**Kick-off: inline oxygen and moisture trap for carrier gas**

Gas chromatography labs run on cylinder helium, hydrogen, nitrogen or argon. Traces of oxygen and water in that gas shorten column life and lift the baseline. We want a throw-away purifier trap that is plumbed between the regulator and the instrument and replaced on a schedule.

**Needs and targets**
- Volume: 4,000 a year. Factory cost, filled and packed: 40 dollars at most.
- At least 90 cc of sorbent, taking up at least 100 ml of oxygen. Outlet gas below 100 ppb oxygen at flows up to 2 l/min.
- Working pressure 15 bar, proof pressure 1.5 times that. Normally at room temperature, but up to 80 °C beside an oven.
- Each end takes plain 1/4 in tube, copper to ASTM B75 or stainless to A269 (6.48 mm at most), in a standard twin-ferrule compression port with 7/16-20 UNF thread. Both ports lie on one line. The customer uses ordinary inch spanners, and everything needed for the joints comes in the box.
- Tightening or undoing the tube joints must not open the trap itself.
- No tape, sealant, oil or glue in the gas. No particle over 50 µm may leave.
- At most 320 mm long as shipped, and 350 g, because many labs hang it from the tubing alone.
- Others use our wall clips for 1 1/4 in (31.75 mm) tube. There are two clips, each 20 mm wide.
- It must keep a year on the shelf, sealed from air.

**Shop and suppliers**
We have CNC milling and turning, sheet metal work, injection moulding, cold extrusion, welding, die cutting, anodising, plating and an inert glovebox. We can also neck tube, but only as a last operation: we cannot thread or coat afterwards. Castings, moulded seals, filter media, sorbents and fasteners are bought in.

## Design

**What the brief comes down to**

The clips fix the barrel at 31.75 mm. That leaves length, wall and ends to choose. I rate the trap at 17 bar and proof test at 26 bar, which leaves margin over 15 and 22.5 bar.

Three loads matter: gas pressure on the shell, the torque that closes the body, and the customer's spanner on the tube nuts. The last must never undo the second.

**One tube with two beds**

Oxygen and water need different sorbents. Two separate traps in series would be easy to fill, but each needs two ends, and an end takes 48 mm from bed to port mouth. With 90 cc in a 27.4 mm bore the beds alone are 153 mm long. Four ends and the shipping plugs bring that to about 364 mm, over the 320 mm limit.

So one body holds both beds, 50 cc each. The gas meets 13X molecular sieve first, then reduced copper on alumina. At 2 l/min and ambient pressure, 33 cc/s pass, so each bed has about 1.5 s of empty-bed time. Assuming 3.7 ml of oxygen per gram, 42 g of copper sorbent takes up about 155 ml.

**A shell that can be threaded and anodised**

A single tube necked at both ends has no joint in the barrel. Our necking must come last, though, and the necks need threads and the outside needs anodising. A stainless tube with turned ends needs two girth welds. Halves turned from solid bar turn about three quarters of the metal into chips.

I choose two impact-extruded cups in 6061-T6 aluminium, joined by one TIG weld at mid-length. One cup serves both halves, which helps the cost. The shell holds 44 cm³ of metal, about 118 g. The same walls in stainless would weigh 350 g, the whole allowance.

The barrel wall is 2.18 mm. The shoulders are spherical, so the flow spreads without a square corner. A 29.1 mm spigot on one half enters a 29.2 mm socket in the other, centring them and backing the weld root. The spigot is 3.5 mm long and the socket 3.0 mm deep, so bottoming sets a 0.5 mm root gap. The rims are bevelled 1 mm to make a 90° groove for ER4043 filler.

The weakest wall is the 1.28 mm round the socket. At 26 bar it sees 2.6 × 30.5 / (2 × 1.28) = 31 MPa, against roughly 110 MPa yield for 6061 as welded.

**Closing the necks without sealant**

Cutting the tube port straight into the neck would save two fittings. But then the sorbent and wool would have to pass a 4.8 mm bore. A separate end fitting leaves the neck's 9.9 mm thread core open for filling. A taper thread would need tape, which the brief rules out.

The fitting therefore has a straight 7/16-20 stud, with the gland of an SAE J1926 -4 port behind the thread. An FKM O-ring, 8.92 × 1.83 mm, is squeezed about 25 % there. The fitting's boss seats metal to metal on the neck, so no rubber carries the preload.

I tighten it to 18 N m. At friction 0.15 the preload is 18,000 / (0.20 + 0.15 × 12.7) = 8.5 kN; at 0.45 it is 3.0 kN. The seat ring, 12.45 to 14.6 mm, has 46 mm² and sees at most 187 MPa, under the 240 MPa yield of 6061-T6. The stud is stressed more: its relief, 9.25 mm round a 4.8 mm bore, has 49 mm² and sees 174 MPa, or about 205 MPa with the twist of tightening. C360 yields at roughly 125 to 310 MPa, depending on temper, so a temper with a least yield safely above that must be fixed before release. Gas at 26 bar pushes with only about 320 N. Undoing the fitting takes at least 14.5 N m, against an estimated 10 N m for a tube nut.

Brass on bare aluminium corrodes if damp gets in. A white EPDM ring round the boss, squeezed from 2.4 to 2.0 mm, keeps the seat dry. EPDM lets gas through more readily than FKM, so it is kept out of the gas seal.

**Keeping dust and beds in place**

Each fitting carries a 40 µm sintered stainless frit, 6.35 × 3 mm, pressed 0.05 mm tight into its stud. Once the shell is welded, a rigid divider or spring plate could not pass the neck, so glass wool fills each shoulder: 8 cc loose, packed into 3.9 cc. It can expand as the beds settle, by an estimated 3 to 5 cc in all.

**Ports that ship sealed and connect later**

Plastic caps would be cheap, but they let air in over a year. I use a brass plug under the same nut the customer needs later. It seals on a 45° chamfer at the port's mouth. On the 20° ferrule seat it would wedge once friction passed tan 20° = 0.36; at 45° the limit is 1. The ferrule seat also stays untouched.

With ferrules finger tight, the nut has just over four full turns of thread. After another 1 1/4 turns, 1.6 mm, its mouth is still 2.5 mm from the fitting's hexagon. The hexagons are 9/16 in on the nut and 11/16 in on the fitting, so two ordinary spanners do the job.

**Making 4,000 a year**

Fittings, nuts, plugs and ferrules are turned from brass C360, which cuts fast and needs no plating here. One fitting design serves both ends. Fittings and nuts start as hexagon bar, so no flats are milled. The threads get reliefs for the tool to run out.

The neck ring and the polyester label are die cut, which needs no mould. The O-rings, frits, wool and sorbents are bought. Everything the gas touches is degreased or bought clean.

**Order of assembly**

1. Weld the halves, dress the weld, proof test at 26 bar, anodise, clean and dry.
2. Fit each end fitting with its frit, neck ring and O-ring. Screw in the outlet one.
3. In the glovebox, tamp wool onto it through the inlet neck. Pour and vibrate the copper sorbent, then the sieve. Add the second wool plug.
4. Screw in the inlet fitting, purge with helium, and fit plugs and nuts.
5. Leak test with helium, wrap the label over the weld, and add two pairs of ferrules.

**Check against the brief**

- Cost, 40 dollars: not costed; parts, filling and packing must be priced before release. The shared cup, single weld, common fitting, free-cutting brass and die-cut ring serve it.
- Sorbent, 90 cc: met, 100 cc.
- Oxygen uptake, 100 ml: to be tested; estimate 155 ml.
- Outlet below 100 ppb at 2 l/min: to be tested.
- 15 bar and proof: met by calculation for the strength of the shell; not yet shown for the neck joints, whose studs need a brass of known yield. Tightness and the tube joints are to be tested.
- 80 °C: the materials allow 100 °C; tightness when hot is to be tested.
- Tube and ports: met for size, but thinly: the 6.5 mm bores are only 0.02 mm wider than the largest tube, so they must not be cut undersize. The grip of brass ferrules on stainless tube is to be tested.
- Ports on one line, inch spanners, joint parts in the box: met.
- Trap stays closed: to be tested; the estimate is 14.5 N m to open it against 10 N m for a tube nut. The customer should still hold the fitting with a second spanner.
- No sealant, oil or glue in the gas: met.
- Particles: the 40 µm frit is rated finer than 50 µm; to be tested.
- Length, 320 mm: met, 284.4 mm over the plugs.
- Mass, 350 g: met, about 300 g.
- Clips: met, 38.5 mm of bare straight barrel at each end.
- One year's storage: to be tested.

Some weak spots remain. Nothing shows when the trap is spent. The beds touch and can mix a little where they meet. The trap should hang upright, inlet on top, or a settled bed may leave a channel along the wall. The brief fixes no position, so this stays open: the buyer must be asked whether upright only will do, and outlet oxygen measured with the trap lying flat. At the inlet, flow pushes the frit off its shoulder, so its press fit and the wool must hold it; the force that pushes it out is still to be tested.

design.py (build123d, millimetres) builds the pieces and their assembly, and ends with product, the parts list, where each made piece names the folder of its shop programs. Its other words: bodies: what moves as one, the first standing still; joins: how the copies of a body hold; joints: a tree, each at 0 in the pose drawn; after: joints that move first; flexible: thin and springy; stops: copies that meet at the end of a range; order: each copy with the way it comes from, and how far; show: about six seconds of the product at work; stands: false if it is held, hung or bolted down; comes_out: pulls right out; beside: lies by the product; in_place: wound, tied or threaded where it sits; yearly: how many are made in a year; spec: the ratings, loads, sizes and flows of such a product.

FILE: design.py
"""Inline carrier gas purifier trap with 1/4 in compression ports, plugged for shipping."""
from math import radians, tan

from build123d import *


# Body: 1 1/4 in barrel with spherical shoulders
BODY_D, BODY_L = 31.75, 222
NECK_D, NECK_FILLET = 18.3, 6
SHOULDER_Z = 28.5  # neck face to the shoulder's centre
BORE_D = 27.4
LABEL_L, LABEL_T = 88, 0.1
LABEL_WRAP = 355
BED_Z = 26  # neck face to the bed; wool packed to half its bulk fills each shoulder and follows the bed as it settles

# The shop can't thread a tube after necking it: two impact-extruded halves meet in one weld under the label
SPIGOT_D, SPIGOT_L, SPIGOT_PLAY = 29.2, 3.5, 0.1  # centres the halves and backs the weld's root
WELD_BEVEL, ROOT_GAP = 1, 0.5  # a 90 degree groove for the filler

# 7/16-20 UNF, in the necks and on the compression ports
THREAD_D, PITCH = 11.11, 1.27
CORE_D, RELIEF_D, RELIEF_L = 9.9, 9.25, 2.15

# Neck joint: the gland of an SAE J1926 -4 port; the fitting's boss seats on the neck, metal to metal, at 18 N m
GLAND_D, GLAND_L, GLAND_ANGLE = 12.45, 2.4, 12
ORING_BORE, ORING_CORD = 8.92, 1.83  # AS568-904
BOSS_D, STUD_L = 15, 15.5
SEAL_D, BOSS_L = 18, 2  # the white ring round the boss
SEAL_BORE, SEAL_T = 14.8, 2.4  # free sizes: it clings to the boss, which limits its squeeze to 17 %

# End fitting with a 1/4 in compression port
HEX_AF, HEX_L = 17.46, 6
COLLAR_D, COLLAR_L = 17.2, 4
PORT_L = 10.3
TUBE_BORE, SOCKET_L = 6.5, 7.9  # takes 1/4 in tube to ASTM B75 or A269
SEAT_D, SEAT_ANGLE = 8.2, 20  # the port's ferrule seat
MOUTH_D = 8.7  # the plug seals on this 45 degree chamfer, which is too steep to wedge
FLOW_BORE = 4.8
FRIT_D, FRIT_T, FRIT_GRIP, POCKET_L = 6.35, 3, 0.05, 3.4  # a 1/4 in disc, its rim sized within 0.01

# Nut, shipping plug and ferrules of a 1/4 in twin-ferrule compression port
NUT_AF, NUT_L, NUT_HEX_L = 14.29, 12.7, 10.5
NUT_BOSS_D, NUT_BOSS_CHAMFER = 13.8, 1
NUT_DEPTH, NUT_BORE, NUT_RELIEF_D = 10.7, 6.5, 11.3
PLUG_D, PLUG_BACK = 9.2, 2.4
PILOT_D, PILOT_L = 6.4, 5  # loose in the tube socket
STEM_D, STEM_L, STEM_CHAMFER = 5.4, 6.5, 0.5
FERRULE_D, FERRULE_NOSE_D, FERRULE_RIM = 9.2, 6.9, 1
FRONT_L, BACK_L, BACK_HUB_D = 4.8, 2, 7.7
FRONT_MOUTH_D = 8  # takes the back ferrule's nose
EDGE, HEX_CHAMFER = 0.2, 30  # edge break; angle at a hexagon's corners

AXIS_Z = BODY_D / 2 + LABEL_T
INLET_CLOCK, OUTLET_CLOCK, LABEL_CLOCK = 50, 22, 45
FRONT_PLACES = [(-22.5, -36.5), (-9.5, -36.5)]
BACK_PLACES = [(3, -35), (15, -35)]

HALF_L = BODY_L / 2
GLAND_FOOT_D = GLAND_D - 2 * GLAND_L * tan(radians(GLAND_ANGLE))
POCKET_D = FRIT_D - FRIT_GRIP
RIM_Z = HALF_L - ROOT_GAP / 2
HEX_Z = BOSS_L + COLLAR_L
HEX_TOP = HEX_Z + HEX_L
PORT_TOP = HEX_TOP + PORT_L
NUT_Z = PORT_TOP + PLUG_BACK - NUT_DEPTH
PORT_X = HALF_L + PORT_TOP
NUT_OFF, PLUG_OFF = 7 * 360, 8  # turn and travel that free the nut and the plug
UP = (Align.CENTER, Align.CENTER, Align.MIN)
DOWN = (Align.CENTER, Align.CENTER, Align.MAX)


def bowl(z_from, z_to):
    """The room in a body half between two depths; z = 0 is the neck face."""
    with BuildPart() as room:
        with BuildSketch(Plane.XZ):
            with Locations((0, SHOULDER_Z)):
                Circle(BORE_D / 2)
                Rectangle(BORE_D / 2, HALF_L, align=Align.MIN)
            with Locations((0, z_from)):
                Rectangle(BORE_D, z_to - z_from, align=Align.MIN, mode=Mode.INTERSECT)
        revolve()
    return room.part


def body_half():
    """Ported neck, shoulder and barrel, bevelled for the weld; z = 0 is the neck face."""
    with BuildPart() as half:
        with BuildSketch(Plane.XZ) as outline:
            Rectangle(NECK_D / 2, RIM_Z, align=Align.MIN)
            with Locations((0, SHOULDER_Z)):
                Circle(BODY_D / 2)
                Rectangle(BODY_D / 2, RIM_Z - SHOULDER_Z, align=Align.MIN)
            split(bisect_by=Plane.YZ)
            fillet(outline.vertices().group_by(Axis.Y)[1], NECK_FILLET)
        revolve()
        chamfer(half.edges().sort_by(Axis.Z)[0], EDGE)
        chamfer(half.edges().sort_by(Axis.Z)[-1], WELD_BEVEL)
        add(bowl(0, HALF_L), mode=Mode.SUBTRACT)
        Cone(GLAND_D / 2, GLAND_FOOT_D / 2, GLAND_L, align=UP, mode=Mode.SUBTRACT)
        with Locations(Plane.YX.offset(-GLAND_L)):
            CounterSinkHole(THREAD_D / 2, GLAND_FOOT_D / 2, SHOULDER_Z, 90)
    return half.part


def hexagon(across_flats, length, face_d):
    """Spanner hexagon on z = 0, its corners chamfered down to face_d at both ends."""
    reach = length / 2 / tan(radians(HEX_CHAMFER))
    with BuildPart() as solid:
        with BuildSketch():
            RegularPolygon(across_flats / 2, 6, major_radius=False)
        extrude(amount=length)
        with BuildSketch(Plane.XZ):
            Polygon((0, 0), (face_d / 2, 0), (face_d / 2 + reach, length / 2), (face_d / 2, length), (0, length), align=None)
        revolve(mode=Mode.INTERSECT)
    return solid.part


def make_inlet_half():
    with BuildPart() as half:
        add(body_half())
        with BuildSketch(Plane.XY.offset(RIM_Z)):
            Circle((SPIGOT_D - SPIGOT_PLAY) / 2)
            Circle(BORE_D / 2, mode=Mode.SUBTRACT)
        extrude(amount=SPIGOT_L)
        chamfer(half.edges().group_by(Axis.Z)[-1].sort_by(SortBy.RADIUS)[-1], EDGE)
    return half.part


def make_outlet_half():
    """The spigot bottoms in its socket, which sets the root gap and leaves the bore smooth."""
    with BuildPart() as half:
        add(body_half())
        with Locations((0, 0, RIM_Z)):
            Hole(SPIGOT_D / 2, SPIGOT_L - ROOT_GAP)
    return half.part


def make_label():
    with BuildPart() as label:
        with BuildSketch(Plane.XZ), Locations((BODY_D / 2, 0)):
            Rectangle(LABEL_T, LABEL_L, align=(Align.MIN, Align.CENTER))
        revolve(revolution_arc=LABEL_WRAP)
    return label.part


def make_end_fitting():
    """z = 0 is the face that seats on the neck; the tube port points up."""
    with BuildPart() as fitting:
        with Locations((0, 0, -RELIEF_L)):
            Cylinder(THREAD_D / 2, STUD_L - RELIEF_L, align=DOWN)
        chamfer(fitting.edges().filter_by(GeomType.CIRCLE), (THREAD_D - RELIEF_D) / 2)
        Cylinder(RELIEF_D / 2, RELIEF_L, align=DOWN)  # carries the O-ring
        Cylinder(BOSS_D / 2, BOSS_L, align=UP)
        chamfer(fitting.edges().filter_by_position(Axis.Z, -EDGE, EDGE).sort_by(SortBy.RADIUS)[-1], EDGE)
        with Locations((0, 0, BOSS_L)):
            Cylinder(COLLAR_D / 2, COLLAR_L, align=UP)
        with Locations((0, 0, HEX_Z)):
            add(hexagon(HEX_AF, HEX_L, COLLAR_D))
        Cylinder(THREAD_D / 2, PORT_TOP, align=UP)
        chamfer(fitting.edges().sort_by(Axis.Z)[-1], (THREAD_D - RELIEF_D) / 2)
        with BuildSketch(Plane.XZ), Locations((RELIEF_D / 2, HEX_TOP)):  # thread relief
            Rectangle(RELIEF_L, RELIEF_L, align=Align.MIN)
        revolve(mode=Mode.SUBTRACT)
        Hole(FLOW_BORE / 2)
        with Locations((0, 0, PORT_TOP)):
            CounterSinkHole(TUBE_BORE / 2, SEAT_D / 2, SOCKET_L, 2 * SEAT_ANGLE)
            CounterSinkHole(FLOW_BORE / 2, MOUTH_D / 2, SOCKET_L, 90)
        with Locations(Plane.YX.offset(STUD_L)):
            CounterSinkHole(POCKET_D / 2, POCKET_D / 2 + EDGE, POCKET_L, 60)
    return fitting.part


def make_neck_seal():
    with BuildPart() as seal:
        Cylinder(SEAL_D / 2, SEAL_T, align=UP)
        Hole(SEAL_BORE / 2)
    return seal.part


def make_o_ring():
    with BuildPart() as ring:
        Torus((ORING_BORE + ORING_CORD) / 2, ORING_CORD / 2)
    return ring.part


def make_nut():
    """z = 0 is the threaded mouth."""
    with BuildPart() as nut:
        add(hexagon(NUT_AF, NUT_HEX_L, NUT_BOSS_D))
        Cylinder(NUT_BOSS_D / 2, NUT_L, align=UP)
        chamfer(nut.edges().sort_by(Axis.Z)[-1], NUT_BOSS_CHAMFER)
        with Locations((0, 0, NUT_L)):
            CounterSinkHole(NUT_BORE / 2, NUT_BORE / 2 + EDGE, NUT_L, 90)
        with Locations(Plane.YX):
            CounterSinkHole(THREAD_D / 2, NUT_RELIEF_D / 2, NUT_DEPTH, 90)
        with Locations((0, 0, NUT_DEPTH)):
            Cylinder(NUT_RELIEF_D / 2, RELIEF_L, align=DOWN, mode=Mode.SUBTRACT)
    return nut.part


def make_plug():
    """z = 0 is where the cone leaves the port's mouth."""
    with BuildPart() as plug:
        with BuildSketch(Plane.XZ):
            Polygon((0, -PILOT_L), (PILOT_D / 2, -PILOT_L), (PILOT_D / 2, (PILOT_D - MOUTH_D) / 2),
                    (PLUG_D / 2, (PLUG_D - MOUTH_D) / 2), (PLUG_D / 2, PLUG_BACK), (0, PLUG_BACK), align=None)
        revolve()
        with Locations((0, 0, PLUG_BACK)):
            Cylinder(STEM_D / 2, STEM_L, align=UP)
        ends = plug.edges().sort_by(Axis.Z)
        chamfer([ends[0], ends[-1]], STEM_CHAMFER)
    return plug.part


def make_front_ferrule():
    with BuildPart() as ferrule:
        Cylinder(FERRULE_D / 2, FERRULE_RIM, align=UP)
        with Locations((0, 0, FERRULE_RIM)):
            Cone(FERRULE_D / 2, FERRULE_NOSE_D / 2, FRONT_L - FERRULE_RIM, align=UP)
        with Locations(Plane.YX):
            CounterSinkHole(TUBE_BORE / 2, FRONT_MOUTH_D / 2, FRONT_L, 90)
    return ferrule.part


def make_back_ferrule():
    with BuildPart() as ferrule:
        Cylinder(FERRULE_D / 2, FERRULE_RIM, align=UP)
        Cylinder(BACK_HUB_D / 2, BACK_L, align=UP)
        chamfer(ferrule.edges().sort_by(Axis.Z)[-1], (BACK_HUB_D - FERRULE_NOSE_D) / 2)
        Hole(TUBE_BORE / 2)
    return ferrule.part


def make_frit():
    with BuildPart() as frit:
        Cylinder(FRIT_D / 2, FRIT_T, align=DOWN)
    return frit.part


def make_wool_plug():
    """As packed in the shoulder, between the fitting and the bed."""
    return bowl(STUD_L, BED_Z)


def make_bed():
    """The room that one charge of granules fills."""
    return bowl(BED_Z, HALF_L)


if __name__ == "__main__":
    middle = Location((0, 0, AXIS_Z), (0, 90, LABEL_CLOCK))
    necks = [Location((-HALF_L, 0, AXIS_Z), (0, -90, INLET_CLOCK)), Location((HALF_L, 0, AXIS_Z), (0, 90, OUTLET_CLOCK))]
    inward = [neck * Rot(X=180) for neck in necks]
    fitting, seal, o_ring, nut, plug = make_end_fitting(), make_neck_seal(), make_o_ring(), make_nut(), make_plug()
    frit, wool, bed, front, back = make_frit(), make_wool_plug(), make_bed(), make_front_ferrule(), make_back_ferrule()
    assembly = Compound(children=[
        inward[0] * make_inlet_half(),  # Inlet half-1
        inward[1] * make_outlet_half(),  # Outlet half-1
        middle * make_label(),  # Label-1
        inward[0] * bed,  # Moisture sorbent-1
        inward[1] * bed,  # Oxygen sorbent-1
        *[place * wool for place in inward],  # Wool plug
        *[place * seal for place in necks],  # Neck seal
        *[place * Pos(Z=-RELIEF_L / 2) * o_ring for place in necks],  # O-ring
        *[place * fitting for place in necks],  # End fitting
        *[place * Pos(Z=POCKET_L - STUD_L) * frit for place in necks],  # Frit
        *[place * Pos(Z=PORT_TOP) * plug for place in necks],  # Plug
        *[place * Pos(Z=NUT_Z) * nut for place in necks],  # Nut
        *[Pos(*place) * front for place in FRONT_PLACES],  # Front ferrule
        *[Pos(*place) * back for place in BACK_PLACES],  # Back ferrule
    ])

ENDS = [(1, "inlet", -1), (2, "outlet", 1)]  # copy number, name, way along x
SHELL = ["Inlet half-1", "Outlet half-1"]


def thread(male, z_from, z_to):
    return {"male": male, "d": THREAD_D, "pitch": PITCH, "from": [0, 0, z_from], "to": [0, 0, z_to]}


def put(copy, way):
    return {"put": [copy], "from": [way, 0, 0], "travel": 30}


def close_neck(n, name, way):
    fitted = [put(f"{piece}-{n}", -way) for piece in ("Frit", "Neck seal", "O-ring")]
    return [{"group": name, "steps": [{"put": [f"End fitting-{n}"]}, *fitted]}, put(f"@{name}", way)]


product = {
    "name": "Inline gas purifier trap",
    "yearly": 4000,
    "pieces": {
        # The shell is softer than T6 beside its weld, and bare inside
        **{f"{name.title()} half": {"folder": f"{name}_half", "material": "aluminium 6061-T6", "finish": "#0a6fc2 blue anodised aluminium",
                                    "threads": [thread(False, GLAND_L, STUD_L)]} for n, name, way in ENDS},
        "Label": {"folder": "label", "material": "polyester film", "finish": "#d4d3dc plastic", "flexible": True},  # metallised, self-adhesive
        "End fitting": {"folder": "end_fitting", "material": "brass C360", "finish": "brass",
                        "threads": [thread(True, -RELIEF_L, -STUD_L), thread(True, HEX_TOP + RELIEF_L, PORT_TOP)]},
        "Neck seal": {"folder": "neck_seal", "material": "rubber EPDM", "finish": "white plastic"},  # keeps damp off the bare brass-to-aluminium seat
        "O-ring": {"bought": f"ORING {ORING_BORE}x{ORING_CORD}", "material": "rubber FKM"},  # holds the gas
        "Nut": {"folder": "nut", "material": "brass C360", "finish": "brass", "threads": [thread(False, 0, NUT_DEPTH - RELIEF_L)]},
        "Plug": {"folder": "plug", "material": "brass C360", "finish": "brass"},
        "Front ferrule": {"folder": "front_ferrule", "material": "brass C360", "finish": "brass"},
        "Back ferrule": {"folder": "back_ferrule", "material": "brass C360", "finish": "brass"},
        "Frit": {"bought": "porous sintered filter disc 6.35 x 3, 40 um", "material": "stainless steel 316", "finish": "stainless steel", "grams": 0.45},
        "Wool plug": {"bought": "glass wool filter wad, 8 cc loose", "material": "glass wool felt", "finish": "white felt", "grams": 0.6},
        "Moisture sorbent": {"bought": "molecular sieve 13X beads, porous filter bed, 50 cc", "material": "zeolite granules", "finish": "#d9c9a3 plastic", "grams": 33},
        "Oxygen sorbent": {"bought": "reduced copper on alumina granules, porous filter bed, 50 cc", "material": "alumina granules", "finish": "#3a2a24 plastic", "grams": 42},
    },
    "bodies": {"trap": SHELL,
               **{f"{name} nut": [f"Nut-{n}"] for n, name, way in ENDS},
               **{f"{name} plug": [f"Plug-{n}"] for n, name, way in ENDS}},
    # One TIG pass fills the groove with ER4043 and is dressed flush; the bead is not drawn
    "joins": [[*SHELL, "weld"],
              *[[f"Frit-{n}", f"End fitting-{n}", "press"] for n in (1, 2)],
              *[["Label-1", copy, "glue"] for copy in SHELL]],
    # Nuts and plugs come right off, and a freed plug can also turn; the ranges end where each is clear
    "joints": [*[{"name": f"{name} nut", "type": "screw", "on": "trap", "moves": f"{name} nut", "at": [way * PORT_X, 0, AXIS_Z],
                  "axis": [way, 0, 0], "pitch": PITCH, "range": [0, NUT_OFF], "comes_out": True} for n, name, way in ENDS],
               *[{"name": f"{name} plug", "type": "slide", "on": "trap", "moves": f"{name} plug", "at": [way * PORT_X, 0, AXIS_Z],
                  "axis": [way, 0, 0], "range": [0, PLUG_OFF], "after": {f"{name} nut": NUT_OFF}, "comes_out": True} for n, name, way in ENDS]],
    "stops": [*[{"joint": f"{name} nut", "at": 0, "between": [f"Nut-{n}", f"Plug-{n}"]} for n, name, way in ENDS],
              *[{"joint": f"{name} plug", "at": 0, "between": [f"Plug-{n}", f"End fitting-{n}"]} for n, name, way in ENDS]],
    "stands": False,  # it hangs upright on the gas lines, inlet on top
    "beside": ["Front ferrule-1", "Front ferrule-2", "Back ferrule-1", "Back ferrule-2"],
    # The welded shell is proof tested at 26 bar before it is cleaned, and the closed trap is helium leak tested before it is labelled
    # Fittings and nuts are screwed on, not pushed; the body is filled upright on a vibrator and plugged under helium
    "order": [{"put": ["Inlet half-1"]}, put("Outlet half-1", 1),
              *close_neck(*ENDS[1]),
              {"put": ["Wool plug-2"], "in_place": "opened"},  # rolled, passed through the inlet neck and tamped onto the outlet fitting
              {"put": ["Oxygen sorbent-1"], "in_place": "poured"},
              {"put": ["Moisture sorbent-1"], "in_place": "poured"},
              {"put": ["Wool plug-1"], "in_place": "opened"},
              *close_neck(*ENDS[0]),
              *[put(f"{piece}-{n}", way) for n, name, way in ENDS for piece in ("Plug", "Nut")],
              {"put": ["Label-1"], "in_place": "wound"},
              {"put": ["Front ferrule-1", "Front ferrule-2", "Back ferrule-1", "Back ferrule-2"], "from": [0, 0, 1], "travel": 30}],
    "show": [{"move": {"inlet nut": NUT_OFF, "outlet nut": NUT_OFF}, "seconds": 2.2},
             {"move": {"inlet plug": PLUG_OFF, "outlet plug": PLUG_OFF}, "seconds": 0.8},
             {"move": {"inlet plug": 0, "outlet plug": 0}, "seconds": 0.8},
             {"move": {"inlet nut": 0, "outlet nut": 0}, "seconds": 2.2}],
    "spec": {
        "bar": 17, "range_c": [0, 100], "watts": 0, "grams": 300,
        "meets": ["He", "H2", "N2", "Ar"],
        "wetted": [*SHELL, "Moisture sorbent-1", "Oxygen sorbent-1",
                   *[f"{piece}-{n}" for piece in ("End fitting", "O-ring", "Frit", "Wool plug", "Plug") for n in (1, 2)]],
        "mates": [[f"End fitting-{n}", "compression port 1/4, 7/16-20 UNF", [way * PORT_X, 0, AXIS_Z], [way, 0, 0]] for n, name, way in ENDS],
        "loads": [{"in": copy, "bar": 17} for copy in SHELL],
        "flows": [{"of": "helium", "bar": 17, "in": [SOCKET_L - PORT_X, 0, AXIS_Z], "out": [PORT_X - SOCKET_L, 0, AXIS_Z], "bore": FLOW_BORE,
                   "open": {"inlet nut": NUT_OFF, "outlet nut": NUT_OFF, "inlet plug": PLUG_OFF, "outlet plug": PLUG_OFF}}],
    },
}
